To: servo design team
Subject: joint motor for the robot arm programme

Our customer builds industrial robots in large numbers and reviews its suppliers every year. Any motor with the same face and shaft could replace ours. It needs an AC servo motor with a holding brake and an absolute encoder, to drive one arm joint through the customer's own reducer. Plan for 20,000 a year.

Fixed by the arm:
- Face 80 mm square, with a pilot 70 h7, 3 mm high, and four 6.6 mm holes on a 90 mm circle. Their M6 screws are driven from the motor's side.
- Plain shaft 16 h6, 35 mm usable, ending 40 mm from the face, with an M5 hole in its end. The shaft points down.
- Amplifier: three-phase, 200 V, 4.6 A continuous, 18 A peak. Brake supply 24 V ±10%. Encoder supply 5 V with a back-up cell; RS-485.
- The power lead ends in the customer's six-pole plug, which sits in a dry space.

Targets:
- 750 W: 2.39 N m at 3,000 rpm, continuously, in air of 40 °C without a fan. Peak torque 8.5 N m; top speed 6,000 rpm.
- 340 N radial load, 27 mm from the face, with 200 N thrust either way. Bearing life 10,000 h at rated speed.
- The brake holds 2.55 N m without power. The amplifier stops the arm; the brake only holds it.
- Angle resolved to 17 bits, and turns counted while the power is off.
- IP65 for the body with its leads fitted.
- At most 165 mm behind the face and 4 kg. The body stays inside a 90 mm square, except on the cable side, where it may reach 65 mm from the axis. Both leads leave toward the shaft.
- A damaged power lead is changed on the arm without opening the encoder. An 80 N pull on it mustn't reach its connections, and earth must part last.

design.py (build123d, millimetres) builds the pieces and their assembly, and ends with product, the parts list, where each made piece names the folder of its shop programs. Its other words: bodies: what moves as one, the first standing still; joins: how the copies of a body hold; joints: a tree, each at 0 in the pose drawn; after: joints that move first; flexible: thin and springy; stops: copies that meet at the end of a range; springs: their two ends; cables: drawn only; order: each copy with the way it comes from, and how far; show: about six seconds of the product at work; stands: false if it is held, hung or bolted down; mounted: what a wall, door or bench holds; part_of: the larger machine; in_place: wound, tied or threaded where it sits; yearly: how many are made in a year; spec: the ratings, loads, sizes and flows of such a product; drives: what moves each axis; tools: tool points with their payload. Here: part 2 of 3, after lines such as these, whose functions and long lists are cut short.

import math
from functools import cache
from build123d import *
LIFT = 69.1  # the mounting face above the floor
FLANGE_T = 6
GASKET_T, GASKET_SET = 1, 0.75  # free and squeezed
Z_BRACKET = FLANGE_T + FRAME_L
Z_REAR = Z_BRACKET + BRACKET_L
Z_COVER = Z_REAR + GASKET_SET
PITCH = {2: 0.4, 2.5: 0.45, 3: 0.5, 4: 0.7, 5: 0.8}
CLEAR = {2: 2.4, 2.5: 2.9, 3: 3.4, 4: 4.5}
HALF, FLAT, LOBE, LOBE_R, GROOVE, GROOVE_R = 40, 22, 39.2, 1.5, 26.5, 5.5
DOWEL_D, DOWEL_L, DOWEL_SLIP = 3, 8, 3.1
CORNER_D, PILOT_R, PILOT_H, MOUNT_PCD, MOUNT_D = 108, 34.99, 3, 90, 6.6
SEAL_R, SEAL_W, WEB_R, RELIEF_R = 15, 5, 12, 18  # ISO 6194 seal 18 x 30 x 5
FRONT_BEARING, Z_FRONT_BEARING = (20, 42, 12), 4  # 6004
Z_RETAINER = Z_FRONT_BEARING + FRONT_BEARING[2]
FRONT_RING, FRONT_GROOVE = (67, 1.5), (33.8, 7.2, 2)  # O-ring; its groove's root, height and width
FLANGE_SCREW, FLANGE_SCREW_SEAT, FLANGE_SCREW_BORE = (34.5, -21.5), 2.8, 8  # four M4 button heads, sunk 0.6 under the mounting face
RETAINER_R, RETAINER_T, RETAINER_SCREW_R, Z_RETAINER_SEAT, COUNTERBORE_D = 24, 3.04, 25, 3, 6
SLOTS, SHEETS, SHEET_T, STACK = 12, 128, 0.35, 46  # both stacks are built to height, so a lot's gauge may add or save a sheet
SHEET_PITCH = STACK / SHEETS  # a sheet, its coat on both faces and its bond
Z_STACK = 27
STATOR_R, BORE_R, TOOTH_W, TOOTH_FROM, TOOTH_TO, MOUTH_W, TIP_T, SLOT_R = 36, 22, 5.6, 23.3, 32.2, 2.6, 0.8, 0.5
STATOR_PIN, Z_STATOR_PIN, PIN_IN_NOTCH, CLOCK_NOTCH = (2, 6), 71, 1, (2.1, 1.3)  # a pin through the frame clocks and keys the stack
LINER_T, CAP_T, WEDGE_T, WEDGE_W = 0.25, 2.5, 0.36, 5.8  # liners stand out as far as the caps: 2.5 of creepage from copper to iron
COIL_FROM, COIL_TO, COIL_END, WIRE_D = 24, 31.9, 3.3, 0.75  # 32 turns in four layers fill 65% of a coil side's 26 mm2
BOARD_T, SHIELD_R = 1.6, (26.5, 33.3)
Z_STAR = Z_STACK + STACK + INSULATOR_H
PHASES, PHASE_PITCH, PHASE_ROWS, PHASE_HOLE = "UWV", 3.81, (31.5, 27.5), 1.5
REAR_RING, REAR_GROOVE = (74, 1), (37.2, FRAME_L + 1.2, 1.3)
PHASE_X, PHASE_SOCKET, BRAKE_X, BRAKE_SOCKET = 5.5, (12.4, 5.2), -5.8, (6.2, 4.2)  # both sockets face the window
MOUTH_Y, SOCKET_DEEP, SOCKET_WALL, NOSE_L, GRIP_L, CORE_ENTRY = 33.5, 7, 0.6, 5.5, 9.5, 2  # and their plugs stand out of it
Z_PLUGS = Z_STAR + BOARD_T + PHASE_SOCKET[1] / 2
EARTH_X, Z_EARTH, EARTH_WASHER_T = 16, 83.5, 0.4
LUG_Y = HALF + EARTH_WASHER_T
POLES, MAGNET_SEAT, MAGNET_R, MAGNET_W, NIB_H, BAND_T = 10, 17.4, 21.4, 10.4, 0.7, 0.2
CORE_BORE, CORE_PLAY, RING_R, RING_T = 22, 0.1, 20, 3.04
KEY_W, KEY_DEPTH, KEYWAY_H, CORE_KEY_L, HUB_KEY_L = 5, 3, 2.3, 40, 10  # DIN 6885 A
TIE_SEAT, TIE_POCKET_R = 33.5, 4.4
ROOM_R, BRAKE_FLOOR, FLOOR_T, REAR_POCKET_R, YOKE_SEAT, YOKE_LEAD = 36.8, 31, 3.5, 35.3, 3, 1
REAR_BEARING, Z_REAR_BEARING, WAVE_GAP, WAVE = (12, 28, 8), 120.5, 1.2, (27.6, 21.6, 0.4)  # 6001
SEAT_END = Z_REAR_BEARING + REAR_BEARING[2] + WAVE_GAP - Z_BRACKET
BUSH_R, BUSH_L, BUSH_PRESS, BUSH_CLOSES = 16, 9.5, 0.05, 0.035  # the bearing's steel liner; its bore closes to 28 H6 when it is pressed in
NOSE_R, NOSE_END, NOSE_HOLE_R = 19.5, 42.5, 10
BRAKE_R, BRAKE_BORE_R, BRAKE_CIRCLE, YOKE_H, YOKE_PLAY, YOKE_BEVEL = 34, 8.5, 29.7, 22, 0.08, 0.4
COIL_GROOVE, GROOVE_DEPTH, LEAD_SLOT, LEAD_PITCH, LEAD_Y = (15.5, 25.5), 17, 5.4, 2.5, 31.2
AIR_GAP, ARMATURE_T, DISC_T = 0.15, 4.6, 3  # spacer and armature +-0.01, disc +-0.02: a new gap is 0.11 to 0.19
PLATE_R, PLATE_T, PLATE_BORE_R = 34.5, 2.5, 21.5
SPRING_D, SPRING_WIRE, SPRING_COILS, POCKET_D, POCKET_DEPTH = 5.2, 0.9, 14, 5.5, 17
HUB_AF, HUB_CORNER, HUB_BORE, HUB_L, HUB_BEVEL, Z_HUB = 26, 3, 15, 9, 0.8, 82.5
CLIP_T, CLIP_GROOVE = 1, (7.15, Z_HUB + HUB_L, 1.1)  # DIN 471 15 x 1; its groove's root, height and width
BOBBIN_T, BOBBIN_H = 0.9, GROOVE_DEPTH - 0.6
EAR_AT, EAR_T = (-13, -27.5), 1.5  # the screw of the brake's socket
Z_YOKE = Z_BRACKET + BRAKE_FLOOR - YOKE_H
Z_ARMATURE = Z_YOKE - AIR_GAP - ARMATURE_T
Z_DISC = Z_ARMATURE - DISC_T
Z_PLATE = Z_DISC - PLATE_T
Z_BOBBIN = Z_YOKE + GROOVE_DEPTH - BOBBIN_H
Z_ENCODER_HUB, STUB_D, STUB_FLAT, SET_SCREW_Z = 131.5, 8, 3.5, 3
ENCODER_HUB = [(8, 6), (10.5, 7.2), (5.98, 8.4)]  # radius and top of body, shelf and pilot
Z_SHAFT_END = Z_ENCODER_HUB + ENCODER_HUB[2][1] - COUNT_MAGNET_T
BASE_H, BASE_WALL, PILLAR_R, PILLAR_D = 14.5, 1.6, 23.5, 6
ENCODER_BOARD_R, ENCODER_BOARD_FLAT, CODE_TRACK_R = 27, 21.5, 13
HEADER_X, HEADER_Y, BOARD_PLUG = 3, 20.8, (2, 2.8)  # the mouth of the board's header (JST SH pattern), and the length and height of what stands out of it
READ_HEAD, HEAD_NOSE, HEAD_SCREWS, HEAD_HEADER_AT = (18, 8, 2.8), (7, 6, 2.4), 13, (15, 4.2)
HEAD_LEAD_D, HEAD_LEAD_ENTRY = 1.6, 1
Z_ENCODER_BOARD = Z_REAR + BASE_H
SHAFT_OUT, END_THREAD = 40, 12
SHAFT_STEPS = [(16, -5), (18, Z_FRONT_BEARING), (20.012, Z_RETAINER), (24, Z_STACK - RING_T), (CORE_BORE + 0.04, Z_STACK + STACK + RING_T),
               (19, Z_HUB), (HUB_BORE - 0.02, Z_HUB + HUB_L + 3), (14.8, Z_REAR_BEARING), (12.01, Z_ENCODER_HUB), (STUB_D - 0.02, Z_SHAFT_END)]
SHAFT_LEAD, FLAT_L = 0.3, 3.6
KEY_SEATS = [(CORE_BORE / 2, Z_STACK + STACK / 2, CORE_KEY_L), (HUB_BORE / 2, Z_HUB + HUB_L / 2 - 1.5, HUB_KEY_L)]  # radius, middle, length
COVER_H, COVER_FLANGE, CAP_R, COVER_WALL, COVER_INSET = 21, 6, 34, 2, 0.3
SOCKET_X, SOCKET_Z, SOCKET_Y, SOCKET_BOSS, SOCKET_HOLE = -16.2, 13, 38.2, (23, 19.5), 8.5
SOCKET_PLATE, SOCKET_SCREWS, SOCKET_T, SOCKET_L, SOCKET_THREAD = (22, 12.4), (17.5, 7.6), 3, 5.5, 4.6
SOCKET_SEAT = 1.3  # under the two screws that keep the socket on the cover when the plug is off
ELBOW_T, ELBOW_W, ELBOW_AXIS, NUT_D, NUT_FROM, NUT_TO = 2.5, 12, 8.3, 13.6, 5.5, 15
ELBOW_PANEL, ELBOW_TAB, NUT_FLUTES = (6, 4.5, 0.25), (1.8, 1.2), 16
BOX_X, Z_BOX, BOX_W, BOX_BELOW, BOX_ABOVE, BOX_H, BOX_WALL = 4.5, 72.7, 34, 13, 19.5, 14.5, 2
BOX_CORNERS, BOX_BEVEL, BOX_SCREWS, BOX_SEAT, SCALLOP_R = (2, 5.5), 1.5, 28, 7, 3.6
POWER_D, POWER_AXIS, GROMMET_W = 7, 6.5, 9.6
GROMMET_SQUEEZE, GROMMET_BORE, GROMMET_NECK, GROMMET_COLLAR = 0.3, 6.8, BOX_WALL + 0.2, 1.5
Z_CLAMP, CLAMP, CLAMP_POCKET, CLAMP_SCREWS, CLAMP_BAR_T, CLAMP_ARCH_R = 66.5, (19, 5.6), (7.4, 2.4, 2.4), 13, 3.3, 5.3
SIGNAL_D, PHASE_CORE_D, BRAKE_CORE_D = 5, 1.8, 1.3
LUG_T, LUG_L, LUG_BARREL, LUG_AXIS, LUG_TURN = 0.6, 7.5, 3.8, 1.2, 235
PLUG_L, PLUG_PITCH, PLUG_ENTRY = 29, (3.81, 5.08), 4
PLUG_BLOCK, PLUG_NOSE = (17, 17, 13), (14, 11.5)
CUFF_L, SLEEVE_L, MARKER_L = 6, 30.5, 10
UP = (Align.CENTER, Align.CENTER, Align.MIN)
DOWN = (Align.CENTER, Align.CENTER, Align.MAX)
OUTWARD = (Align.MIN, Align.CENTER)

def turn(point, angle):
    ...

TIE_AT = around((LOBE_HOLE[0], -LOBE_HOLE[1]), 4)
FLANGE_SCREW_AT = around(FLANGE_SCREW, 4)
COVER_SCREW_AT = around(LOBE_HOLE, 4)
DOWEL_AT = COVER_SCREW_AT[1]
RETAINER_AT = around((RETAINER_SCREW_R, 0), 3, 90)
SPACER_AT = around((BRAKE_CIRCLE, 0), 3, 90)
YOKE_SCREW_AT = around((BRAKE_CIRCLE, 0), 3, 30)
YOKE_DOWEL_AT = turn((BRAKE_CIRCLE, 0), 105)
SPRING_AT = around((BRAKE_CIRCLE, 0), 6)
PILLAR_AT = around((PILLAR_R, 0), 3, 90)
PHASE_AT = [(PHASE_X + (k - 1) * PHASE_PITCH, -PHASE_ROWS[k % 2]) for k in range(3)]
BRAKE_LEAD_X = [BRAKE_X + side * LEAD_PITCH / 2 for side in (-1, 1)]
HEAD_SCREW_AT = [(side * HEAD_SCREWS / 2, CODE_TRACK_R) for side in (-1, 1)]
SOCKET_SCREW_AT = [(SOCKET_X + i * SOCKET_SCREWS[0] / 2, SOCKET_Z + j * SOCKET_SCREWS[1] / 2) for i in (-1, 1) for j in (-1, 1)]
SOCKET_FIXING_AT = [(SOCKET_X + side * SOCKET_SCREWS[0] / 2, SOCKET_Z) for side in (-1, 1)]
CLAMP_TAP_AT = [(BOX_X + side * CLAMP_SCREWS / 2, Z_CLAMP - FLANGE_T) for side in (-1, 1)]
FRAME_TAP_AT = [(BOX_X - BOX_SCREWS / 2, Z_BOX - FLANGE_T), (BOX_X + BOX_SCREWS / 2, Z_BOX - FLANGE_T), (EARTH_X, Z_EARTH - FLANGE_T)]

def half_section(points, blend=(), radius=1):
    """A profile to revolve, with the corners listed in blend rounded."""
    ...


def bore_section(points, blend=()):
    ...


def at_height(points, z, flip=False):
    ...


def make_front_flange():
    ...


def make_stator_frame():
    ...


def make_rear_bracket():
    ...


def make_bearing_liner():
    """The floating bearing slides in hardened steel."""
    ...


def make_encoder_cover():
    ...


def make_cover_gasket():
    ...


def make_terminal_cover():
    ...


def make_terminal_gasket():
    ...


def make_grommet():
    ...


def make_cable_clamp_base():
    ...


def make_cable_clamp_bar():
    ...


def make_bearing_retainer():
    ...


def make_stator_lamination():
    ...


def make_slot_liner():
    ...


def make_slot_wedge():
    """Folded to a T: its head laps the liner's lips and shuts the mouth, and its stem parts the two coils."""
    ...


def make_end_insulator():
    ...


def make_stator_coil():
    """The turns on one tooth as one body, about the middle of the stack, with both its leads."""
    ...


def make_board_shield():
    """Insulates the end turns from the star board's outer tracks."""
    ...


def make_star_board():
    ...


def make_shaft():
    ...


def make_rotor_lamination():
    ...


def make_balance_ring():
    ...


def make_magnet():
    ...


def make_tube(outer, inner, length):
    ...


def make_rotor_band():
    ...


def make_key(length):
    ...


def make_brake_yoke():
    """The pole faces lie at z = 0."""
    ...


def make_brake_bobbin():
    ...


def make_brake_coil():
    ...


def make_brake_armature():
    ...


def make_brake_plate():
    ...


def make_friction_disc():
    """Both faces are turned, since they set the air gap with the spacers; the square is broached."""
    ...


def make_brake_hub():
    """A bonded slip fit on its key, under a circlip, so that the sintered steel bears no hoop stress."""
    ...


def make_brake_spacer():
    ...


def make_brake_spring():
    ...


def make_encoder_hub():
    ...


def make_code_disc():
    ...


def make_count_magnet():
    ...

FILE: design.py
def make_read_head():
    """It lies on the board, and its nose looks through it at the code track."""
    with BuildPart() as head:
        with BuildSketch():
            RectangleRounded(*READ_HEAD[:2], 1)
            with GridLocations(HEAD_SCREWS, 0, 2, 1):  # M2
                Circle(2 / 2, mode=Mode.SUBTRACT)
        extrude(amount=READ_HEAD[2])
        with BuildSketch():
            RectangleRounded(*HEAD_NOSE[:2], 1)
        extrude(amount=-HEAD_NOSE[2])
        chamfer(head.edges().group_by(Axis.Z)[0], SHAFT_LEAD)
        with BuildSketch(Plane.YZ.offset(READ_HEAD[0] / 2)):  # its lead's entry
            with Locations((0, BOARD_PLUG[1] / 2)):
                Circle(HEAD_LEAD_D / 2)
        extrude(amount=-HEAD_LEAD_ENTRY, mode=Mode.SUBTRACT)
    return head.part


def head_window():
    with BuildSketch() as sketch:
        with Locations((0, CODE_TRACK_R)):
            RectangleRounded(HEAD_NOSE[0] + 0.2, HEAD_NOSE[1] + 0.2, 1)
    return sketch.sketch


def make_encoder_base():
    bore = NOSE_R + 0.08
    with BuildPart() as base:
        revolve(half_section([(bore + 0.4, 0), (bore + BASE_WALL + 0.2, 0), (bore + BASE_WALL, BASE_H), (bore + 0.2, BASE_H), (bore, 0.4)]), Axis.Z)
        with Locations(*PILLAR_AT):
            Cone(PILLAR_D / 2 + 0.2, PILLAR_D / 2, BASE_H, align=UP)
            Cone(CLEAR[2.5] / 2 + 0.15, CLEAR[2.5] / 2, BASE_H, align=UP, mode=Mode.SUBTRACT)
    return base.part


def make_encoder_board():
    with BuildPart() as board:
        with BuildSketch():
            Circle(ENCODER_BOARD_R)
            with Locations((0, -ENCODER_BOARD_FLAT)):
                Rectangle(2 * ENCODER_BOARD_R, 10, align=(Align.CENTER, Align.MAX), mode=Mode.SUBTRACT)
            with Locations(*PILLAR_AT):
                Circle(2.7 / 2, mode=Mode.SUBTRACT)
            add(head_window(), mode=Mode.SUBTRACT)
            with Locations(*HEAD_SCREW_AT):
                Circle(2.2 / 2, mode=Mode.SUBTRACT)
        extrude(amount=BOARD_T)
    return board.part


# Bought parts

def make_socket_screw(d, length):
    head, key = {3: (5.5, 2.5), 4: (7, 3)}[d]
    with BuildPart() as screw:
        revolve(bore_section([(0.38 * d, -length), (d / 2, 0.12 * d - length), (d / 2, 0), (head / 2, 0), (head / 2, 0.9 * d), (0.45 * head, d)]), Axis.Z)
        with BuildSketch(Plane.XY.offset(d)):
            RegularPolygon(key / 2, 6, major_radius=False)
        extrude(amount=-0.55 * d, mode=Mode.SUBTRACT)
    return screw.part


def make_button_screw(length):
    d, head, high, key = 4, 7.6, 2.2, 2.5
    with BuildPart() as screw:
        with BuildSketch(Plane.XZ):
            with BuildLine():
                Polyline((0.2 * head, high), (0, high), (0, -length), (0.38 * d, -length), (d / 2, 0.12 * d - length), (d / 2, 0), (head / 2, 0), (head / 2, 0.15 * high))
                RadiusArc((head / 2, 0.15 * high), (0.2 * head, high), -head / 2)
            make_face()
        revolve(axis=Axis.Z)
        with BuildSketch(Plane.XY.offset(high)):
            RegularPolygon(key / 2, 6, major_radius=False)
        extrude(amount=-0.6 * high, mode=Mode.SUBTRACT)
    return screw.part


def make_pan_screw(d, length):
    head, high = {2: (4, 1.6), 2.5: (5, 2.1), 3: (5.6, 2.4), 4: (8, 3.1)}[d]
    with BuildPart() as screw:
        revolve(bore_section([(0.38 * d, -length), (d / 2, 0.12 * d - length), (d / 2, 0), (head / 2, 0), (head / 2, high)]), Axis.Z)
        fillet(screw.edges().sort_by(Axis.Z)[-1], high / 2)
        with BuildSketch(Plane.XY.offset(high)):
            Rectangle(d, d / 5)
            Rectangle(d / 5, d)
        extrude(amount=-0.6 * high, mode=Mode.SUBTRACT)
    return screw.part


def make_set_screw():
    with BuildPart() as screw:
        revolve(bore_section([(1.15, -4), (1.5, -3.65), (1.5, 0)]), Axis.Z)
        with BuildSketch():
            RegularPolygon(0.75, 6, major_radius=False)
        extrude(amount=-1.5, mode=Mode.SUBTRACT)
    return screw.part


def make_dowel(d=DOWEL_D, length=DOWEL_L):
    with BuildPart() as dowel:
        Cylinder(d / 2, length, align=UP)
        chamfer(dowel.edges().filter_by(GeomType.CIRCLE), d / 10)
    return dowel.part


def make_circlip():
    root = CLIP_GROOVE[0]
    with BuildPart() as clip:
        with BuildSketch():
            with Locations((0.5, 0)):
                Circle(root + 1.7)
            with Locations((-root - 1.7, 0)):
                RectangleRounded(3.8, 7.6, 1.4)
                with GridLocations(0, 4.2, 1, 2):
                    Circle(1.7 / 2, mode=Mode.SUBTRACT)
                Rectangle(8, 1, mode=Mode.SUBTRACT)
            Circle(root, mode=Mode.SUBTRACT)
        extrude(amount=CLIP_T)
    return clip.part


def make_inner_ring(bore, outside, width):
    return make_tube(bore + 0.32 * (outside - bore), bore, width)


def make_outer_ring(bore, outside, width):
    with BuildPart() as ring:
        Cylinder(outside / 2, width, align=UP)
        chamfer(ring.edges().filter_by(GeomType.CIRCLE), 0.3)
        Hole((bore + 0.32 * (outside - bore)) / 2 + 0.3)
    return ring.part


def make_o_ring(bore, cord):
    with BuildPart() as ring:
        Torus((bore + cord) / 2, cord / 2)
    return ring.part


def make_shaft_seal():
    lip, case = SHAFT_STEPS[1][0] / 2 - 0.15, SEAL_R + 0.1
    with BuildPart() as seal:
        revolve(half_section([(lip + 0.6, 0), (case, 0), (case, SEAL_W - 0.6), (case - 0.4, SEAL_W), (case - 1.4, SEAL_W), (case - 1.4, 1.3),
                              (lip + 2, 1.3), (lip + 2, 4.4), (lip + 0.7, 4.4), (lip, 3.6), (lip + 0.8, 1.6)]), Axis.Z)
    return seal.part


def make_wave_washer():
    outer, inner, thick = WAVE
    rise = WAVE_GAP + 0.2 - thick
    with BuildPart() as washer:
        rims = [Edge.make_spline([(*turn((r, 0), a), rise * (1 + math.cos(math.radians(3 * a))) / 2 - 0.1) for a in range(0, 360, 10)], periodic=True) for r in (inner / 2, outer / 2)]
        add(Solid.extrude(Face.make_surface_from_curves(*rims), (0, 0, thick)))
    return washer.part


def socket_section():
    with BuildSketch() as sketch:
        RectangleRounded(*SOCKET_PLATE, 2.2)
        with GridLocations(*SOCKET_SCREWS, 2, 2):
            Circle(CLEAR[2] / 2, mode=Mode.SUBTRACT)
    return sketch.sketch


def make_socket_gasket():
    with BuildPart() as gasket:
        extrude(socket_section(), GASKET_T)
        Hole(SOCKET_HOLE / 2 - 0.3)
        with GridLocations(SOCKET_SCREWS[0], 0, 2, 1):
            Hole(CLEAR[2] / 2)
    return gasket.part


def make_encoder_socket():
    with BuildPart() as socket:
        extrude(socket_section(), SOCKET_T)
        Cylinder(SOCKET_HOLE / 2 - 0.3, SOCKET_L, align=DOWN)
        with BuildSketch(Plane.XY.offset(SOCKET_T)):  # keyed mouth
            Trapezoid(8, 5, 78)
        extrude(amount=1 - SOCKET_T, mode=Mode.SUBTRACT)
        with BuildSketch(Plane.XY.offset(SOCKET_SEAT)):
            with GridLocations(SOCKET_SCREWS[0] + 3, 0, 2, 1):
                SlotCenterToCenter(3, 4.2)
        extrude(amount=SOCKET_T, mode=Mode.SUBTRACT)
        with GridLocations(SOCKET_SCREWS[0], 0, 2, 1):
            Hole(CLEAR[2] / 2)
    return socket.part


def make_encoder_plug():
    with BuildPart() as plug:
        with BuildSketch():
            with Locations((0, -NUT_FROM)):
                Rectangle(ELBOW_W, NUT_FROM + 4.2, align=(Align.CENTER, Align.MIN))
        extrude(amount=ELBOW_AXIS + 5.5)
        fillet(plug.edges().group_by(Axis.Z)[-1].filter_by(Axis.Y), 2.5)
        chamfer([e for e in plug.faces().sort_by(Axis.Y)[-1].edges() if e.center().Z > 0.1], 0.8)
        with BuildSketch():
            Rectangle(SOCKET_SCREWS[0], SOCKET_PLATE[1] - 1)
            with GridLocations(SOCKET_SCREWS[0], 0, 2, 1):
                SlotOverall(SOCKET_PLATE[1], SOCKET_PLATE[0] - SOCKET_SCREWS[0], rotation=90)
            with GridLocations(*SOCKET_SCREWS, 2, 2):
                Circle(CLEAR[2] / 2, mode=Mode.SUBTRACT)
        extrude(amount=ELBOW_T)
        with BuildSketch():
            Trapezoid(7.6, 4.7, 78)
        extrude(amount=1.2 - SOCKET_T)
        with BuildSketch(Plane.XY.offset(ELBOW_AXIS + 5.5)):  # sunk panel
            with Locations((0, -1)):
                RectangleRounded(*ELBOW_PANEL[:2], 0.5)
        extrude(amount=-ELBOW_PANEL[2], mode=Mode.SUBTRACT)
        with Locations((0, 0.3 - NUT_FROM, ELBOW_AXIS)):  # the tab that locks the nut
            Box(*ELBOW_TAB, NUT_D / 2 + 0.1, align=UP)
        # fluted gland nut
        nut = Plane((0, -NUT_FROM, ELBOW_AXIS), x_dir=(1, 0, 0), z_dir=(0, -1, 0))
        long, r = NUT_TO - NUT_FROM, NUT_D / 2
        with BuildPart(nut) as gland:
            Cylinder(r, long, align=UP)
            chamfer(gland.edges().filter_by(GeomType.CIRCLE), 0.8)
            with PolarLocations(r + 0.35, NUT_FLUTES, 180 / NUT_FLUTES):
                Cylinder(0.7, long, align=UP, mode=Mode.SUBTRACT)
        with Locations(nut.offset(2)):
            Cylinder(SIGNAL_D / 2, long, align=UP, mode=Mode.SUBTRACT)
    return plug.part


def make_power_plug():
    """Two rows of three poles; the cores enter at z = 0."""
    wide, high, rear = PLUG_BLOCK
    deck = PLUG_NOSE[1] / 2
    with BuildPart() as plug:
        with BuildSketch():
            RectangleRounded(wide, high, 0.6)
        extrude(amount=rear)
        with Locations((0, deck, 8)):  # room under the thumb pad
            Box(PLUG_NOSE[0], high, rear, align=(Align.CENTER, Align.MIN, Align.MIN), mode=Mode.SUBTRACT)
        with Locations((0, -deck - 1, 0)):  # channel between the two skids
            Box(PLUG_NOSE[0], high, rear, align=(Align.CENTER, Align.MAX, Align.MIN), mode=Mode.SUBTRACT)
        with Locations((-wide / 2, 0, 8.5), (wide / 2, 0, 8.5)):  # finger grips
            Box(1, 11, 6, mode=Mode.SUBTRACT)
        with BuildSketch() as nose:
            Rectangle(*PLUG_NOSE)
            chamfer(nose.vertices().group_by(Axis.Y)[0], 1.2)  # the key
        extrude(amount=PLUG_L)
        with BuildSketch(Plane.YZ):  # latch: 2 of the pad's 2.5 of travel sink the 0.6 barb by 0.9
            Polygon((5, PLUG_L), (5, PLUG_L - 2), (6.9, PLUG_L - 2), (8.3, 9), (9.4, 9), (8.85, 16), (9.45, 16), (9.4, 17), (8.55, 20), (7.85, PLUG_L), align=None)
        extrude(amount=2.8, both=True)
        with Locations((0, 9.2, 9)):  # thumb pad
            Box(13, 1.8, 3, align=UP)
        with Locations((0, deck, rear)):  # guide ribs
            with GridLocations(9.5, 0, 2, 1):
                Box(1.5, 6, PLUG_L - rear, align=UP)
        with GridLocations(*PLUG_PITCH, 3, 2):
            Box(3, 4, PLUG_ENTRY, align=UP, mode=Mode.SUBTRACT)
            with Locations((0, 0, PLUG_L)):
                Box(1.4, 3, 8, align=DOWN, mode=Mode.SUBTRACT)
    return plug.part


def keyed_mouth(size, play=0.0):
    """The opening of an inner socket, and with play its plug's nose: two corners are cut off."""
    with BuildSketch() as sketch:
        Rectangle(*(s - 2 * SOCKET_WALL - play for s in size))
        chamfer(sketch.vertices().group_by(Axis.Y)[-1], 1)
    return sketch.sketch


def make_phase_socket():
    """It stands on the star board, with its mouth at y = 0."""
    wide, high = PHASE_SOCKET
    with BuildPart() as socket:
        Box(wide, SOCKET_DEEP, high, align=(Align.CENTER, Align.MIN, Align.MIN))
        extrude(Plane.XZ * Pos(0, high / 2) * keyed_mouth(PHASE_SOCKET), -NOSE_L, mode=Mode.SUBTRACT)
        with Locations(*[(x - PHASE_X, y + MOUTH_Y) for x, y in PHASE_AT]):
            Cylinder(PHASE_HOLE / 2 - 0.12, BOARD_T + 0.2, align=DOWN)
    return socket.part


def make_brake_socket():
    """It hangs under the brake plate, with its mouth at y = 0; its neck takes the coil's leads and keys it in the plate's notch."""
    (wide, high), drop = BRAKE_SOCKET, Z_PLATE - Z_PLUGS
    ear = (EAR_AT[0] - BRAKE_X, EAR_AT[1] + MOUTH_Y)
    with BuildPart() as socket:
        Box(wide, SOCKET_DEEP, drop + high / 2, align=(Align.CENTER, Align.MIN, Align.MAX))
        extrude(Plane.XZ * Pos(0, -drop) * keyed_mouth(BRAKE_SOCKET), -NOSE_L, mode=Mode.SUBTRACT)
        with BuildSketch():
            SlotCenterPoint((ear[0] / 2, (ear[1] + SOCKET_DEEP / 2) / 2), ear, 4.6)
            with Locations(ear):
                Circle(2.2 / 2, mode=Mode.SUBTRACT)
        extrude(amount=-EAR_T)
        with BuildSketch():
            with Locations((0, MOUTH_Y - LEAD_Y)):
                Circle(wide / 2 - 0.05)
                with GridLocations(LEAD_PITCH, 0, 2, 1):
                    Circle(0.7, mode=Mode.SUBTRACT)
            Rectangle(wide, SOCKET_DEEP, align=(Align.CENTER, Align.MIN), mode=Mode.INTERSECT)
        extrude(amount=PLATE_T)
    return socket.part


def make_inner_plug(size, poles, pitch, core_d):
    """The plug for a socket of that size; z = 0 lies on the socket's mouth."""
    with BuildPart() as plug:
        extrude(keyed_mouth(size, 0.1), 0.2 - NOSE_L)
        chamfer(plug.edges().group_by(Axis.Z)[0], SHAFT_LEAD)
        with BuildSketch():
            RectangleRounded(size[0] - SOCKET_WALL, size[1] - SOCKET_WALL, 0.6)
        extrude(amount=GRIP_L)
        with Locations((0, 0, GRIP_L)):
            with GridLocations(pitch, 0, poles, 1):
                Cylinder(core_d / 2 + 0.2, CORE_ENTRY, align=DOWN, mode=Mode.SUBTRACT)
    return plug.part


def make_board_plug(poles):
    with BuildPart() as plug:
        Box(poles + 1, *BOARD_PLUG, align=(Align.CENTER, Align.MAX, Align.MIN))
        chamfer(plug.edges().filter_by(Axis.Y).group_by(Axis.Z)[-1], 0.6)
    return plug.part


def make_earth_lug():
    with BuildPart() as lug:
        with BuildSketch():
            Circle(3)
            Rectangle(LUG_L, 2.4, align=OUTWARD)
            Circle(1.6, mode=Mode.SUBTRACT)
        extrude(amount=LUG_T)
        with BuildSketch(Plane.YZ.offset(LUG_L)):
            with Locations((0, LUG_AXIS)):
                Circle(1.1)
                Circle(0.55, mode=Mode.SUBTRACT)
        extrude(amount=-LUG_BARREL)
    return lug.part


def make_earth_washer():
    """Its teeth bite through the frame's paint."""
    with BuildPart() as washer:
        with BuildSketch():
            Circle(3)
            Circle(1.6, mode=Mode.SUBTRACT)
            with PolarLocations(3, 9):
                Rectangle(1.6, 0.3, mode=Mode.SUBTRACT)
        extrude(amount=EARTH_WASHER_T)
    return washer.part


def make_cable_marker():
    end = MARKER_L / 2
    with BuildPart() as marker:
        revolve(half_section([(SIGNAL_D / 2, -end), (3, -end), (3.8, 2 - end), (3.8, end - 2), (3, end), (SIGNAL_D / 2, end)]), Axis.Z)
        with BuildSketch(Plane.XZ):  # its tab
            with Locations((-4.6, 1.5)):
                RectangleRounded(3.4, 7, 1.5)
        extrude(amount=0.4, both=True)
    return marker.part


def make_shrink_sleeve():
    with BuildPart() as sleeve:
        revolve(half_section([(2.75, 0), (4.1, 0), (4.1, 17), (3.2, 19), (3.2, 25.5), (5, SLEEVE_L), (4.6, SLEEVE_L), (2.75, 25.5)]), Axis.Z)
    return sleeve.part


def make_jacket_sleeve():
    return make_tube(POWER_D + 0.9, POWER_D, CUFF_L)


# Places

def at(x, y, z):
    return [x, y, LIFT + z]


def on_axis(z, angle=0, flip=False):
    return Location(at(0, 0, z), (180 * flip, 0, angle))


def at_each(points, z, flip=False):
    return at_height(points, LIFT + z, flip)


def on_side(x, out, z, angle=0):
    """On the cable side, with z pointing outward."""
    return Location(at(x, -out, z), (90, 0, angle))


BOX_Y = HALF + GASKET_SET
POWER_Y = BOX_Y + POWER_AXIS
Z_SOCKET = Z_COVER + SOCKET_Z
ELBOW_Y = SOCKET_Y + GASKET_SET + SOCKET_T
SIGNAL_Y = ELBOW_Y + ELBOW_AXIS
Z_HEADERS = Z_ENCODER_BOARD + BOARD_T + BOARD_PLUG[1] / 2
Z_GROMMET = Z_BOX - BOX_BELOW + GROMMET_NECK
Z_JACKET = Z_CLAMP + CLAMP[1] / 2 + 3  # where the power cable's jacket ends under the cover
TAIL = Plane(at(92.5, 26, -64), x_dir=(-0.2, 0, -0.5), z_dir=(-0.5, 0.85, 0.2))  # the jacket's free end
SLEEVE = Plane(at(86.5, 38, -63), x_dir=(-0.4, 0, -0.65), z_dir=(-0.65, 0.65, 0.4))
PLUG = Plane(at(64, 60.5, -49), x_dir=(-0.75, -0.55, -0.325), z_dir=SLEEVE.z_dir)
MARKER = Plane(at(-18.5, -49.5, 109), x_dir=(0.96, 0, -0.26), z_dir=(-0.26, 0, -0.96))

if __name__ == "__main__":
    stator_lamination, rotor_lamination, slot_liner, stator_coil = make_stator_lamination(), make_rotor_lamination(), make_slot_liner(), make_stator_coil()
    end_insulator, balance_ring, magnet, dowel = make_end_insulator(), make_balance_ring(), make_magnet(), make_dowel()
    slot_wedge, flange_screw, clamp_screw = make_slot_wedge(), make_button_screw(12), make_pan_screw(2.5, 14)
    brake_spacer, brake_spring = make_brake_spacer(), make_brake_spring()
    bracket_screw, cover_screw, terminal_screw = make_socket_screw(4, 45), make_pan_screw(4, 14), make_socket_screw(3, 12)
    retainer_screw, plate_screw, yoke_screw = make_socket_screw(3, 16), make_socket_screw(3, 16), make_socket_screw(3, 10)
    board_screw, plug_screw, socket_screw, head_screw = make_pan_screw(2.5, 20), make_pan_screw(2, 10), make_pan_screw(2, 6), make_pan_screw(2, 4)
    squeeze = (GASKET_T - GASKET_SET) / 2
    assembly = Compound(children=[
        on_axis(0) * make_front_flange(),  # Front flange-1
        on_axis(FLANGE_T) * make_stator_frame(),  # Stator frame-1
        on_axis(Z_BRACKET) * make_rear_bracket(),  # Rear bracket-1
        on_axis(Z_REAR - squeeze) * make_cover_gasket(),  # Cover gasket-1
        on_axis(Z_COVER) * make_encoder_cover(),  # Encoder cover-1
        *[place * flange_screw for place in at_each(FLANGE_SCREW_AT, FLANGE_SCREW_SEAT, flip=True)],  # Flange screw
        *[place * bracket_screw for place in at_each(TIE_AT, Z_BRACKET + TIE_SEAT)],  # Bracket screw
        *[place * cover_screw for place in at_each(COVER_SCREW_AT, Z_COVER + COVER_FLANGE)],  # Cover screw
        *[Location(at(*DOWEL_AT, z - DOWEL_L / 2)) * dowel for z in (FLANGE_T, Z_BRACKET)],  # Dowel
        Location(at(*YOKE_DOWEL_AT, Z_YOKE + YOKE_H - DOWEL_L / 2)) * dowel,  # Dowel-3
        on_axis(FRONT_GROOVE[1] + FRONT_GROOVE[2] / 2) * make_o_ring(*FRONT_RING),  # Front O-ring-1
        on_axis(FLANGE_T + REAR_GROOVE[1] + REAR_GROOVE[2] / 2) * make_o_ring(*REAR_RING),  # Rear O-ring-1
        on_axis(-PILOT_H) * make_shaft_seal(),  # Shaft seal-1
        on_axis(Z_FRONT_BEARING) * make_outer_ring(*FRONT_BEARING),  # Front bearing outer ring-1
        on_axis(Z_FRONT_BEARING) * make_inner_ring(*FRONT_BEARING),  # Front bearing inner ring-1
        on_axis(Z_RETAINER) * make_bearing_retainer(),  # Bearing retainer-1
        *[place * retainer_screw for place in at_each(RETAINER_AT, Z_RETAINER_SEAT, flip=True)],  # Retainer screw
        on_axis(Z_BRACKET + SEAT_END - BUSH_L) * make_bearing_liner(),  # Bearing liner-1
        on_axis(Z_REAR_BEARING) * make_outer_ring(*REAR_BEARING),  # Rear bearing outer ring-1
        on_axis(Z_REAR_BEARING) * make_inner_ring(*REAR_BEARING),  # Rear bearing inner ring-1
        on_axis(Z_REAR_BEARING + REAR_BEARING[2]) * make_wave_washer(),  # Wave washer-1
        *[on_axis(Z_STACK + k * SHEET_PITCH) * stator_lamination for k in range(SHEETS)],  # Stator lamination
        on_side(0, STATOR_R - PIN_IN_NOTCH, Z_STATOR_PIN) * make_dowel(*STATOR_PIN),  # Stator pin-1
        *[on_axis(Z_STACK - CAP_T, 360 * (k + 0.5) / SLOTS) * slot_liner for k in range(SLOTS)],  # Slot liner
        on_axis(Z_STACK, flip=True) * end_insulator,  # End insulator-1
        on_axis(Z_STACK + STACK) * end_insulator,  # End insulator-2
        *[on_axis(Z_STACK + STACK / 2, 180 + 360 * k / SLOTS) * stator_coil for k in range(SLOTS)],  # Stator coil
        *[on_axis(Z_STACK + STACK / 2, 360 * (k + 0.5) / SLOTS) * slot_wedge for k in range(SLOTS)],  # Slot wedge
        on_axis(Z_STACK + STACK + CAP_T + COIL_END) * make_board_shield(),  # Board shield-1
        on_axis(Z_STAR) * make_star_board(),  # Star board-1
        Location(at(PHASE_X, -MOUTH_Y, Z_STAR + BOARD_T)) * make_phase_socket(),  # Phase socket-1
        on_side(PHASE_X, MOUTH_Y, Z_PLUGS) * make_inner_plug(PHASE_SOCKET, 3, PHASE_PITCH, PHASE_CORE_D),  # Phase plug-1
        on_axis(0) * make_shaft(),  # Shaft-1
        Location(at(KEY_SEATS[0][0] - KEY_DEPTH, 0, KEY_SEATS[0][1])) * make_key(CORE_KEY_L),  # Rotor key-1
        *[on_axis(Z_STACK + k * SHEET_PITCH) * rotor_lamination for k in range(SHEETS)],  # Rotor lamination
        *[on_axis(z) * balance_ring for z in (Z_STACK - RING_T, Z_STACK + STACK)],  # Balance ring
        *[on_axis(Z_STACK, 360 * k / POLES) * magnet for k in range(POLES)],  # Rotor magnet
        on_axis(Z_STACK) * make_rotor_band(),  # Rotor band-1
        Location(at(KEY_SEATS[1][0] - KEY_DEPTH, 0, KEY_SEATS[1][1])) * make_key(HUB_KEY_L),  # Hub key-1
        on_axis(Z_HUB) * make_brake_hub(),  # Brake hub-1
        on_axis(Z_HUB + HUB_L) * make_circlip(),  # Hub circlip-1
        on_axis(Z_DISC) * make_friction_disc(),  # Friction disc-1
        on_axis(Z_YOKE) * make_brake_yoke(),  # Brake yoke-1
        on_axis(Z_BOBBIN) * make_brake_bobbin(),  # Brake bobbin-1
        on_axis(Z_BOBBIN) * make_brake_coil(),  # Brake coil-1
        *[place * brake_spring for place in at_each(SPRING_AT, Z_YOKE - AIR_GAP)],  # Brake spring
        on_axis(Z_ARMATURE) * make_brake_armature(),  # Brake armature-1
        *[place * brake_spacer for place in at_each(SPACER_AT, Z_DISC)],  # Brake spacer
        on_axis(Z_PLATE) * make_brake_plate(),  # Brake plate-1
        *[place * plate_screw for place in at_each(SPACER_AT, Z_PLATE, flip=True)],  # Plate screw
        Location(at(BRAKE_X, -MOUTH_Y, Z_PLATE)) * make_brake_socket(),  # Brake socket-1
        Location(at(*EAR_AT, Z_PLATE - EAR_T), (180, 0, 0)) * make_pan_screw(2, 4),  # Ear screw-1
        on_side(BRAKE_X, MOUTH_Y, Z_PLUGS) * make_inner_plug(BRAKE_SOCKET, 2, LEAD_PITCH, BRAKE_CORE_D),  # Brake plug-1
        *[place * yoke_screw for place in at_each(YOKE_SCREW_AT, Z_BRACKET + BRAKE_FLOOR + FLOOR_T)],  # Yoke screw
        on_axis(Z_ENCODER_HUB) * make_encoder_hub(),  # Encoder hub-1
        Location(at(STUB_FLAT + 4, 0, Z_ENCODER_HUB + SET_SCREW_Z), (0, 90, 0)) * make_set_screw(),  # Set screw-1
        on_axis(Z_ENCODER_HUB + ENCODER_HUB[1][1]) * make_code_disc(),  # Code disc-1
        on_axis(Z_SHAFT_END) * make_count_magnet(),  # Count magnet-1
        on_axis(Z_REAR) * make_encoder_base(),  # Encoder base-1
        on_axis(Z_ENCODER_BOARD) * make_encoder_board(),  # Encoder board-1
        *[place * board_screw for place in at_each(PILLAR_AT, Z_ENCODER_BOARD + BOARD_T)],  # Board screw
        Location(at(HEADER_X, -HEADER_Y, Z_ENCODER_BOARD + BOARD_T)) * make_board_plug(6),  # Board plug-1
        Location(at(0, CODE_TRACK_R, Z_ENCODER_BOARD + BOARD_T)) * make_read_head(),  # Read head-1
        *[place * head_screw for place in at_each(HEAD_SCREW_AT, Z_ENCODER_BOARD, flip=True)],  # Head screw
        Location(at(*HEAD_HEADER_AT, Z_ENCODER_BOARD + BOARD_T), (0, 0, 180)) * make_board_plug(7),  # Head plug-1
        on_side(SOCKET_X, SOCKET_Y - squeeze, Z_SOCKET) * make_socket_gasket(),  # Socket gasket-1
        on_side(SOCKET_X, SOCKET_Y + GASKET_SET, Z_SOCKET) * make_encoder_socket(),  # Encoder socket-1
        *[on_side(x, SOCKET_Y + GASKET_SET + SOCKET_SEAT, Z_COVER + z) * socket_screw for x, z in SOCKET_FIXING_AT],  # Socket screw
        on_side(SOCKET_X, ELBOW_Y, Z_SOCKET) * make_encoder_plug(),  # Encoder plug-1
        *[on_side(x, ELBOW_Y + ELBOW_T, Z_COVER + z) * plug_screw for x, z in SOCKET_SCREW_AT],  # Plug screw
        on_side(BOX_X, HALF - squeeze, Z_BOX) * make_terminal_gasket(),  # Terminal gasket-1
        on_side(BOX_X, BOX_Y, Z_BOX) * make_terminal_cover(),  # Terminal cover-1
        *[on_side(x, BOX_Y + BOX_SEAT, Z_BOX) * terminal_screw for x, _ in FRAME_TAP_AT[:2]],  # Terminal screw
        Location(at(BOX_X, -BOX_Y, Z_GROMMET), (180, 0, 0)) * make_grommet(),  # Grommet-1
        on_side(BOX_X, HALF, Z_CLAMP) * make_cable_clamp_base(),  # Cable clamp base-1
        on_side(BOX_X, POWER_Y, Z_CLAMP) * make_cable_clamp_bar(),  # Cable clamp bar-1
        *[on_side(x, POWER_Y + CLAMP_BAR_T, Z_CLAMP) * clamp_screw for x, _ in CLAMP_TAP_AT],  # Clamp screw
        on_side(EARTH_X, HALF, Z_EARTH) * make_earth_washer(),  # Earth washer-1
        on_side(EARTH_X, LUG_Y, Z_EARTH, LUG_TURN) * make_earth_lug(),  # Earth lug-1
        on_side(EARTH_X, LUG_Y + LUG_T, Z_EARTH) * make_pan_screw(3, 6),  # Earth screw-1
        SLEEVE.location * make_shrink_sleeve(),  # Shrink sleeve-1
        TAIL.offset(-CUFF_L).location * make_jacket_sleeve(),  # Jacket sleeve-1
        PLUG.location * make_power_plug(),  # Power plug-1
        MARKER.location * make_cable_marker(),  # Cable marker-1
    ])


def copies(name, count):
    return [f"{name}-{k + 1}" for k in range(count)]


def made(name, material, finish, **words):
    return {name: {"folder": name.lower().replace(" ", "_"), "material": material, "finish": finish, **words}}


def cable(d, finish, *points):
    """Each point is a place, or a place and the way in which the cable runs there."""
    return {"d": d, "finish": finish, "through": [["stator", *map(list, p)] if isinstance(p, tuple) else ["stator", list(p)] for p in points]}


def put(names, way, travel):
    return {"put": [names] if isinstance(names, str) else names, "from": list(way), "travel": travel}


ABOVE, BELOW, FRONT, BACK, RIGHT = [0, 0, 1], [0, 0, -1], [0, -1, 0], [0, 1, 0], [1, 0, 0]

STATOR_SHEETS, ROTOR_SHEETS = copies("Stator lamination", SHEETS), copies("Rotor lamination", SHEETS)
COILS, LINERS, WEDGES, MAGNETS = copies("Stator coil", SLOTS), copies("Slot liner", SLOTS), copies("Slot wedge", SLOTS), copies("Rotor magnet", POLES)

POWER_WAY = [at(BOX_X, -POWER_Y, Z_JACKET), at(BOX_X, -POWER_Y, 58), at(-0.5, -50.5, 43), at(-8, -59.5, 32.5), at(-14, -73, 24.5), at(-14.5, -86.5, 18), at(-8, -99, 11.5),
             at(3, -107, 4.5), at(18.5, -107, -5.5), at(36, -96, -20.5), at(56.5, -77, -38.5), at(76.5, -52, -54), at(92, -28, -63.5), at(99.5, -4, -66),
             TAIL.offset(-CUFF_L).origin, TAIL.origin]
SIGNAL_WAY = [(at(SOCKET_X, -SIGNAL_Y, Z_SOCKET - NUT_FROM - 2), BELOW), (at(SOCKET_X, -SIGNAL_Y, Z_SOCKET - NUT_TO), BELOW),
              (MARKER.offset(-MARKER_L / 2).origin, MARKER.z_dir), (MARKER.offset(MARKER_L / 2).origin, MARKER.z_dir), at(-21.5, -50, 92), at(-19, -52, 77),
              at(-12.5, -57.5, 62), at(-3, -61, 47.5), at(8.5, -60.5, 35.5), at(22.5, -55.5, 22.5), at(34.5, -49, 9), at(49, -24, -5), at(59.5, 6, -13.5), at(56, 31, -18),
              at(37, 44, -20.5), at(8, 44, -25), at(-10.5, 41, -30.5), at(-29, 39, -36), at(-48.5, 38, -38), at(-68.5, 38, -34.5), at(-84, 38, -29), at(-96, 38, -22)]
# The power cable's cores in the order of their lay: diameter, colour, and column and row in the plug
CORES = {"U": (PHASE_CORE_D, "red plastic", -1, -1), "W": (PHASE_CORE_D, "black plastic", 0, -1), "V": (PHASE_CORE_D, "white plastic", 1, -1),
         "PE": (PHASE_CORE_D, "green and yellow plastic", 1, 1), "B2": (BRAKE_CORE_D, "yellow plastic", 0, 1), "B1": (BRAKE_CORE_D, "yellow plastic", -1, 1)}
LAY_R, BOX_TURN, TAIL_TURN = 1.8, 240, 30
# Under the cover each live core bows to its plug, and the earth core lies in a loop, so that it is the last to come taut: x, y and height
CORE_BOWS = {"U": (2.8, -48, 78.7), "W": (5.2, -48, 78.7), "V": (8, -48.7, 78), "B2": (2, -50.5, 80), "B1": (-2, -49.5, 79.5)}
EARTH_LOOP = [(5.5, -51.5, 81), (1.5, -51.7, 85.3), (-4, -50.5, 84), (-5.5, -48.5, 78.5), (-1.3, -46.3, 74), (3.5, -43.8, 73.4)]
# The encoder wires' loop beside the base: radius, angle, height, and the way round and up
SERVICE_LOOP = [(29, 292, 143.5, 1, -0.6), (28.5, 308, 136, 0, -1), (28, 295, 130, -1, 0), (26, 268, 134, -1, 0.6), (27, 250, 139, -1, 0.5)]
LUG_WAY = turn((1, 0), LUG_TURN)


def spun(plane, angle):
    return Plane(plane.origin, plane.x_dir.rotate(Axis((0, 0, 0), plane.z_dir), angle), plane.z_dir)


@cache
def lay():
    """A plane across the power cable at each point of its way, twisting evenly from the cover to the free end."""
    points = [Vector(p) for p in POWER_WAY]
    ways = [Vector(BELOW)] * 2 + [((b - a).normalized() + (c - b).normalized()).normalized() for a, b, c in zip(points[1:], points[2:], points[3:-1])] + [TAIL.z_dir] * 2
    planes, across = [], Vector(RIGHT)
    for point, way in zip(points, ways):
        across = (across - way * across.dot(way)).normalized()
        planes.append(Plane(point, across, way))
    twist = TAIL_TURN + across.get_signed_angle(TAIL.x_dir, TAIL.z_dir)
    return [spun(plane, BOX_TURN + (twist - BOX_TURN) * k / (len(planes) - 1)) for k, plane in enumerate(planes)]


def core(name, *inside):
    """One core, from its pole in the power plug through the jacket to its plug or lug under the terminal cover."""
    d, finish, column, row = CORES[name]
    place = turn((LAY_R, 0), 60 * list(CORES).index(name))
    planes = [*(spun(SLEEVE.offset(5 * k), TAIL_TURN + 42 * k) for k in range(5, -1, -1)), *lay()[::-1]]
    return cable(d, finish, *[(PLUG.from_local_coords((column * PLUG_PITCH[0], row * PLUG_PITCH[1] / 2, z)), -PLUG.z_dir) for z in (PLUG_ENTRY, 0)],
                 *[(plane.from_local_coords((*place, 0)), -plane.z_dir) for plane in planes], *inside)


def plugged_core(name, x):
    return core(name, (at(*CORE_BOWS[name]), [(x - BOX_X) / 10, 0, 1]), *[(at(x, y - GRIP_L - MOUTH_Y, Z_PLUGS), BACK) for y in (0, CORE_ENTRY)])


def brake_lead(x):
    """From the potted coil through the armature's notch to the brake's socket."""
    z = Z_BOBBIN + BOBBIN_H / 2
    return cable(BRAKE_CORE_D, "yellow plastic", (at(x, -COIL_GROOVE[1], z), FRONT), (at(x, -LEAD_Y, z + COIL_GROOVE[1] - LEAD_Y), BELOW), (at(x, -LEAD_Y, Z_PLATE), BELOW))


def encoder_wire(k, finish):
    """From the board's plug to the socket, in a loop that lets the cover be lifted clear of the plug."""
    side = k - 2.5
    loop = [(at(*turn((r - 0.8 * side, 0), angle), z), [*turn((0, onward), angle), rise]) for r, angle, z, onward, rise in SERVICE_LOOP]
    return cable(0.7, finish, (at(HEADER_X + side, -HEADER_Y - BOARD_PLUG[0], Z_HEADERS), FRONT),
                 *loop, (at(SOCKET_X - side, SOCKET_L - SOCKET_Y - GASKET_SET, Z_SOCKET), FRONT))


product = {
    "name": "AC servo motor, 750 W, with brake and encoder",
    "yearly": 20000,
    "pieces": {
        **made("Front flange", "aluminium A380", "#b9b7ae aluminium"),
        **made("Stator frame", "aluminium 6063-T6", "#343634 paint"),
        **made("Rear bracket", "aluminium A380", "#b9b7ae aluminium"),
        **made("Encoder cover", "aluminium A380", "#3c3d3e paint"),
        **made("Terminal cover", "PBT-GF30 V0", "#444544 plastic"),
        **made("Cover gasket", "rubber NBR", "black rubber"),
        **made("Terminal gasket", "rubber NBR", "black rubber"),
        **made("Grommet", "rubber NBR", "black rubber"),
        **made("Cable clamp base", "PBT-GF30 V0", "black plastic"),
        **made("Cable clamp bar", "PBT-GF30 V0", "black plastic"),
        **made("Bearing liner", "bearing steel 100Cr6", "steel"),
        **made("Bearing retainer", "structural steel S355", "zinc steel"),
        **made("Stator lamination", "electrical steel M270-35A", "steel"),
        **made("Rotor lamination", "electrical steel M270-35A", "steel"),  # the same strip as the stator's
        **made("End insulator", "PPS-GF40", "#c9b99a plastic"),
        **made("Star board", "FR4", "green plastic"),  # Tg 180, with 105 um of copper
        **made("Shaft", "alloy steel 42CrMo4", "polished steel"),
        **made("Balance ring", "brass C260", "brass"),
        **made("Brake yoke", "sintered steel", "steel"),
        **made("Brake bobbin", "PBT-GF30 V0", "white plastic"),
        **made("Brake armature", "steel DC01", "steel"),
        **made("Brake plate", "steel DC01", "steel"),
        **made("Friction disc", "bakelite", "#6b4a2f plastic"),
        **made("Brake hub", "sintered steel", "steel"),
        **made("Brake spacer", "sintered stainless steel", "stainless steel"),
        **made("Brake spring", "spring steel", "steel"),
        **made("Encoder hub", "aluminium 6061-T6", "aluminium"),
        **made("Encoder base", "PBT-GF30 V0", "black plastic"),
        **made("Encoder board", "FR4", "green plastic"),
        "Stator coil": {"bought": "enamelled copper wire 0.75, class H, 32 turns", "material": "copper", "finish": "copper", "grams": 16},
        "Brake coil": {"bought": "enamelled copper wire 0.25, 1400 turns, 24 V 9 W", "material": "copper", "finish": "copper", "grams": 81},
        "Slot liner": {"bought": "aramid paper slot liner 0.25 x 51", "material": "card", "finish": "#e8dcb5 plastic", "grams": 0.4},
        "Slot wedge": {"bought": "aramid paper 0.18, folded double to a T-wedge", "material": "card", "finish": "#e8dcb5 plastic", "grams": 0.3},
        "Board shield": {"bought": "aramid paper ring 66.6 x 53 x 0.25", "material": "card", "finish": "#e8dcb5 plastic", "grams": 0.3},
        "Rotor magnet": {"bought": "NdFeB N50SH motor magnet 46 x 10.4 x 4", "material": "NdFeB", "finish": "nickel", "grams": 13.7},
        "Rotor band": {"bought": "glass-fibre banding tape 0.2, resin-impregnated", "material": "glass fibre", "finish": "#cdbf8f plastic", "grams": 2.3},
        "Code disc": {"bought": "reflective absolute code disc 30 x 12 x 1", "material": "glass", "finish": "chrome", "grams": 1.5},
        "Read head": {"bought": "optical absolute encoder read head for the 30 mm disc, 17 bits, SPI, 5 V, 115 C, with lead", "material": "PPS-GF40", "finish": "black plastic", "grams": 1,
                      "threads": [{"male": False, "d": 2, "pitch": PITCH[2], "from": [x, 0, 0], "to": [x, 0, READ_HEAD[2]]} for x, _ in HEAD_SCREW_AT]},
        "Count magnet": {"bought": "SmCo disc magnet 8 x 2, magnetised across its diameter", "material": "SmCo", "finish": "nickel", "grams": 0.8},
        # Both bearings are ordered sealed and with C3 clearance (6004-2RZ/C3, 6001-2RZ/C3), for their m5 seats and the warm shaft
        "Front bearing outer ring": {"bought": "BEARING 6004", "variant": "2RZ C3"},
        "Front bearing inner ring": {"bought": "BEARING 6004", "variant": "2RZ C3"},
        "Rear bearing outer ring": {"bought": "BEARING 6001", "variant": "2RZ C3"},
        "Rear bearing inner ring": {"bought": "BEARING 6001", "variant": "2RZ C3"},
        "Wave washer": {"bought": "wave spring washer 27.6 x 21.6 x 0.4 for bearing preload, 2 high when free, 90 N at 1.2", "material": "spring steel", "finish": "blackened steel", "grams": 0.7, "flexible": True},
        "Hub circlip": {"bought": "circlip DIN 471 15 x 1", "material": "spring steel", "finish": "blackened steel", "grams": 0.7, "flexible": True},
        "Shaft seal": {"bought": "radial shaft seal 18 x 30 x 5 FKM", "material": "rubber FKM", "finish": "black rubber", "grams": 4},
        "Front O-ring": {"bought": "ORING 67x1.5"},
        "Rear O-ring": {"bought": "ORING 74x1"},
        "Rotor key": {"bought": "parallel key DIN 6885 A 5 x 5 x 40", "material": "steel C45", "finish": "steel", "grams": 7.6},
        "Hub key": {"bought": "parallel key DIN 6885 A 5 x 5 x 10", "material": "steel C45", "finish": "steel", "grams": 1.8},
        "Dowel": {"bought": "ISO2338 3x8"},
        "Stator pin": {"bought": "ISO2338 2x6"},
        "Flange screw": {"bought": "ISO7380 M4x12", "finish": "blackened steel"},
        "Bracket screw": {"bought": "ISO4762 M4x45", "finish": "blackened steel"},
        "Clamp screw": {"bought": "ISO7045 M2.5x14"},
        "Socket screw": {"bought": "ISO7045 M2x6", "finish": "stainless steel"},
        "Head screw": {"bought": "ISO7045 M2x4"},
        "Ear screw": {"bought": "ISO7045 M2x4"},
        "Cover screw": {"bought": "ISO7045 M4x14", "finish": "blackened steel"},
        "Terminal screw": {"bought": "ISO4762 M3x12", "finish": "stainless steel"},
        "Retainer screw": {"bought": "ISO4762 M3x16"},
        "Plate screw": {"bought": "ISO4762 M3x16"},
        "Yoke screw": {"bought": "ISO4762 M3x10"},
        "Board screw": {"bought": "ISO7045 M2.5x20"},
        "Plug screw": {"bought": "ISO7045 M2x10", "finish": "stainless steel"},
        "Earth screw": {"bought": "ISO7045 M3x6"},
        "Set screw": {"bought": "ISO4026 M3x4"},
        "Earth washer": {"bought": "serrated lock washer DIN 6798 A 3.2", "material": "spring steel", "finish": "zinc steel", "grams": 0.06},
        "Earth lug": {"bought": "ring terminal M3, 0.75 mm2", "material": "copper", "finish": "tin", "grams": 0.25},
        "Encoder socket": {"bought": "sealed encoder panel socket, 9 poles", "material": "PBT-GF30", "finish": "#3a3b3b plastic", "grams": 3},
        "Socket gasket": {"bought": "flange gasket 22 x 12.4 x 1", "material": "rubber NBR", "finish": "black rubber", "grams": 0.2},
        "Board plug": {"bought": "keyed crimp plug A1001H-6P, 6 poles, 1.0 pitch, 1 A, 105 C", "material": "PBT-GF30", "finish": "white plastic", "grams": 0.1},
        "Head plug": {"bought": "keyed crimp plug A1001H-7P, 7 poles, 1.0 pitch, 1 A, 105 C", "material": "PBT-GF30", "finish": "white plastic", "grams": 0.1},
        "Phase socket": {"bought": "keyed right-angle board socket, 3 poles, 3.81 pitch, 250 V 16 A, 150 C", "material": "PPS-GF40", "finish": "black plastic", "grams": 1},
        "Phase plug": {"bought": "keyed friction-lock crimp plug, 3 poles, 3.81 pitch, 250 V 16 A, 150 C", "material": "PPS-GF40", "finish": "black plastic", "grams": 1.5},
        "Brake socket": {"bought": "keyed right-angle socket with screw ear, 2 poles, 2.5 pitch, 3 A, 150 C", "material": "PPS-GF40", "finish": "#c9b99a plastic", "grams": 0.5},
        "Brake plug": {"bought": "keyed friction-lock crimp plug, 2 poles, 2.5 pitch, 3 A, 150 C", "material": "PPS-GF40", "finish": "#c9b99a plastic", "grams": 0.4},
        "Encoder plug": {"bought": "sealed right-angle encoder plug, 9 poles, with cable gland", "material": "PBT-GF30", "finish": "#444646 plastic", "grams": 6},
        "Power plug": {"bought": "keyed power plug, 6 poles, 3.81 pitch, 250 V 15 A", "material": "PBT-GF30", "finish": "#303233 plastic", "grams": 8},
        "Shrink sleeve": {"bought": "heat-shrink cable sleeve 9.5 x 30", "material": "TPE", "finish": "#363736 plastic", "grams": 0.6},
        "Jacket sleeve": {"bought": "heat-shrink cable sleeve 9.5 x 6", "material": "TPE", "finish": "#353636 plastic", "grams": 0.1},
        "Cable marker": {"bought": "cable marker tag for 5 mm cable", "material": "PVC", "finish": "#eeeadb plastic", "grams": 0.3},
    },
    "bodies": {
        "stator": ["Front flange-1"],
        # The friction disc turns with the rotor, and floats along its hub by half the air gap
        "rotor": ["Shaft-1", "Rotor key-1", *ROTOR_SHEETS, *copies("Balance ring", 2), *MAGNETS, "Rotor band-1", "Front bearing inner ring-1",
                  "Rear bearing inner ring-1", "Hub key-1", "Brake hub-1", "Hub circlip-1", "Friction disc-1", "Encoder hub-1", "Set screw-1", "Code disc-1", "Count magnet-1"],
        "armature": ["Brake armature-1"],
    },
    # Every screw but the earth screw goes in with medium thread locker, which is listed only where it seals
    "joins": [
        *[[a, b, "glue"] for sheets in (STATOR_SHEETS, ROTOR_SHEETS) for a, b in zip(sheets[1:], sheets)],
        *[[sheet, "Stator frame-1", "press"] for sheet in STATOR_SHEETS[::13]],  # the shrink fit grips all along the stack
        ["End insulator-1", STATOR_SHEETS[0], "glue"], ["End insulator-2", STATOR_SHEETS[-1], "glue"],
        *[[liner, coil, "glue"] for liner, coil in zip(LINERS, COILS[6:] + COILS[:6])],  # varnish bonds liners, coils and insulators to the stack
        *[[wedge, liner, "glue"] for wedge, liner in zip(WEDGES, LINERS)],
        ["Board shield-1", COILS[0], "glue"], ["Star board-1", "End insulator-2", "glue"], ["Phase socket-1", "Star board-1", "solder"],
        *[[coil, "End insulator-2", "glue"] for coil in COILS],
        *[[coil, "Star board-1", "solder"] for coil in COILS],
        *[[ring, "Shaft-1", "press"] for ring in (*copies("Balance ring", 2), "Front bearing inner ring-1", "Rear bearing inner ring-1")],
        ["Brake hub-1", "Shaft-1", "glue"],
        *[[sheet, "Shaft-1", "glue"] for sheet in ROTOR_SHEETS[::13]],  # retaining compound all along the bore takes out the key's play
        *[[magnet, "Balance ring-1", "glue"] for magnet in MAGNETS],  # the bond that holds a magnet lies all along its seat on the stack
        *[["Rotor band-1", magnet, "glue"] for magnet in MAGNETS],
        *[[pin, "Stator frame-1", "press"] for pin in (*copies("Dowel", 2), "Stator pin-1")],
        ["Dowel-3", "Brake yoke-1", "press"], ["Bearing liner-1", "Rear bracket-1", "press"],
        ["Shaft seal-1", "Front flange-1", "press"],
        *[[screw, "Front flange-1", "glue"] for screw in copies("Retainer screw", 3)],  # their heads are bedded in sealant
        *[[screw, "Stator frame-1", "glue"] for screw in copies("Terminal screw", 2)],  # sealant in the threads, whose holes go through
        ["Brake bobbin-1", "Brake yoke-1", "glue"], ["Brake coil-1", "Brake bobbin-1", "glue"],
        ["Code disc-1", "Encoder hub-1", "glue"], ["Count magnet-1", "Encoder hub-1", "glue"],
    ],
    "joints": [
        {"name": "shaft", "type": "hinge", "on": "stator", "moves": "rotor", "at": at(0, 0, 0), "axis": ABOVE, "after": {"brake": AIR_GAP}},
        {"name": "brake", "type": "slide", "on": "stator", "moves": "armature", "at": at(0, 0, Z_ARMATURE), "axis": ABOVE, "range": [0, AIR_GAP]},
    ],
    "stops": [{"joint": "brake", "at": AIR_GAP, "between": ["Brake armature-1", "Brake yoke-1"]},
              {"joint": "brake", "at": 0, "between": ["Brake armature-1", "Friction disc-1"]}],
    "springs": [{"copy": name, "from": ["armature", at(*p, Z_YOKE - AIR_GAP)], "to": ["stator", at(*p, Z_YOKE + POCKET_DEPTH)]}
                for name, p in zip(copies("Brake spring", 6), SPRING_AT)],
    # 128 turns a phase give 0.58 N m/A with warm magnets: 2.39 N m at 4.15 A, and 8.5 at 15.5 A, where the teeth saturate.
    # A phase has 0.62 ohm; at rated torque the hot winding loses 46 W.
    # The speed is the rated 3000 rpm; the amplifier weakens the field near the top speed of 6000.
    "drives": [{"joint": "shaft", "by": ["Stator coil-1", "Rotor magnet-1"], "rated": 2.39, "peak": 8.5, "speed": 18000, "brake": True}],
    "tools": [{"on": "Shaft-1", "at": at(0, 0, -SHAFT_OUT), "payload_kg": 20}],
    # Rails, all from the amplifier in its cabinet, which fuses them and whose stop circuit cuts the first two:
    #   200 V three-phase, 4.6 A rated, 15.5 A peak: inverter - power plug - cores U, V, W (0.75 mm2) - phase plug and socket - star board - twelve coils
    #   24 V, 0.37 A: brake output - power plug - two yellow cores (0.3 mm2) - brake plug and socket - two leads - brake coil
    #   5 V, 0.1 A, and RS-485: encoder input - encoder cable - plug and socket - four wires - encoder board - head plug and lead - read head
    #   3.6 V, 0.1 mA: the amplifier's lithium cell - encoder cable - plug and socket - two wires - the board's turn counter, while the 5 V is off
    #   earth: power plug - green and yellow core - lug, serrated washer and screw on the frame
    "cables": [
        cable(POWER_D, "#353636 plastic", *[(plane.origin, plane.z_dir) for plane in lay()]),
        *[plugged_core(name, x) for name, (x, _) in zip(PHASES, PHASE_AT)],
        *[plugged_core(name, x) for name, x in zip(("B1", "B2"), BRAKE_LEAD_X)], *[brake_lead(x) for x in BRAKE_LEAD_X],
        core("PE", *[at(*p) for p in EARTH_LOOP],
             *[(at(EARTH_X + r * LUG_WAY[0], -LUG_Y - LUG_AXIS, Z_EARTH + r * LUG_WAY[1]), [-LUG_WAY[0], 0, -LUG_WAY[1]]) for r in (LUG_L, LUG_L - LUG_BARREL + 1)]),
        cable(SIGNAL_D, "#353636 plastic", *SIGNAL_WAY),
        *[encoder_wire(k, f"{colour} plastic") for k, colour in enumerate(("red", "black", "brown", "blue", "pink", "purple"))],
        cable(HEAD_LEAD_D, "black plastic", (at(READ_HEAD[0] / 2 - HEAD_LEAD_ENTRY, CODE_TRACK_R, Z_HEADERS), RIGHT), (at(HEAD_HEADER_AT[0], HEAD_HEADER_AT[1] + BOARD_PLUG[0], Z_HEADERS), FRONT)),
    ],
    "order": [
        # The coated sheets are bonded into stacks on a mandrel; from there on each stack is handled as one
        *[{"group": name, "steps": [{"put": sheets[:1]}, *[put(sheet, ABOVE, 2) for sheet in sheets[1:]]]}
          for name, sheets in (("stator stack", STATOR_SHEETS), ("rotor stack", ROTOR_SHEETS))],
        {"group": "star board", "steps": [{"put": ["Star board-1"]}, put("Phase socket-1", ABOVE, 5)]},
        {"group": "wound stator", "steps": [
            {"put": ["@stator stack"]}, put(LINERS, ABOVE, 52), put("End insulator-1", BELOW, 10), put("End insulator-2", ABOVE, 10),
            {"put": COILS, "in_place": "wound"}, put(WEDGES, ABOVE, 62), put("Board shield-1", ABOVE, 6), put("@star board", ABOVE, 10)]},
        {"group": "pinned frame", "steps": [{"put": ["Stator frame-1"]}, put("Stator pin-1", FRONT, 8)]},
        # The hot frame slides over the stator up to its shoulder, with the pin in the stack's notch
        {"group": "frame", "steps": [
            {"put": ["@wound stator"]}, put("@pinned frame", BELOW, 74), put("Dowel-1", BELOW, 10), put("Dowel-2", ABOVE, 10), put("Rear O-ring-1", ABOVE, 6)]},
        {"group": "rotor", "steps": [
            {"put": ["Shaft-1"]}, put("Balance ring-1", ABOVE, 120), put("Rotor key-1", RIGHT, 20), put("@rotor stack", ABOVE, 115),
            put(MAGNETS, ABOVE, 115), put("Balance ring-2", ABOVE, 70), {"put": ["Rotor band-1"], "in_place": "wound"},
            put("Hub key-1", RIGHT, 20), put("Brake hub-1", ABOVE, 58), put("Hub circlip-1", ABOVE, 50),
            put("Bearing retainer-1", BELOW, 62), put(["Front bearing inner ring-1", "Front bearing outer ring-1"], BELOW, 60)]},
        {"group": "brake coil", "steps": [{"put": ["Brake bobbin-1"]}, {"put": ["Brake coil-1"], "in_place": "wound"}]},
        # The brake is screwed shut on a square mandrel in the yoke's bore, which centres the disc and clocks it to the dowel
        {"group": "brake", "steps": [
            {"put": ["Brake yoke-1"]}, put("Dowel-3", ABOVE, 6), put("@brake coil", BELOW, 18), put(copies("Brake spring", 6), BELOW, 20),
            put(copies("Brake spacer", 3), BELOW, 10), put("Brake armature-1", BELOW, 10), put("Friction disc-1", BELOW, 10), put("Brake plate-1", BELOW, 10),
            put(copies("Plate screw", 3), BELOW, 20), put("Brake socket-1", BELOW, 8), put("Ear screw-1", BELOW, 10)]},
        {"group": "bracket", "steps": [{"put": ["Rear bracket-1"]}, put("Bearing liner-1", BELOW, 44)]},
        {"group": "code wheel", "steps": [{"put": ["Encoder hub-1"]}, put("Code disc-1", ABOVE, 5), put("Count magnet-1", ABOVE, 5)]},
        {"group": "encoder board", "steps": [
            {"put": ["Encoder board-1"]}, put("Read head-1", ABOVE, 6), put(copies("Head screw", 2), BELOW, 6), put("Head plug-1", BACK, 4)]},
        {"group": "encoder cover", "steps": [
            {"put": ["Encoder cover-1"]}, put("Socket gasket-1", FRONT, 6), put("Encoder socket-1", FRONT, 12), put(copies("Socket screw", 2), FRONT, 12)]},
        {"group": "flange", "steps": [{"put": ["Front flange-1"]}, put("Front O-ring-1", ABOVE, 10)]},
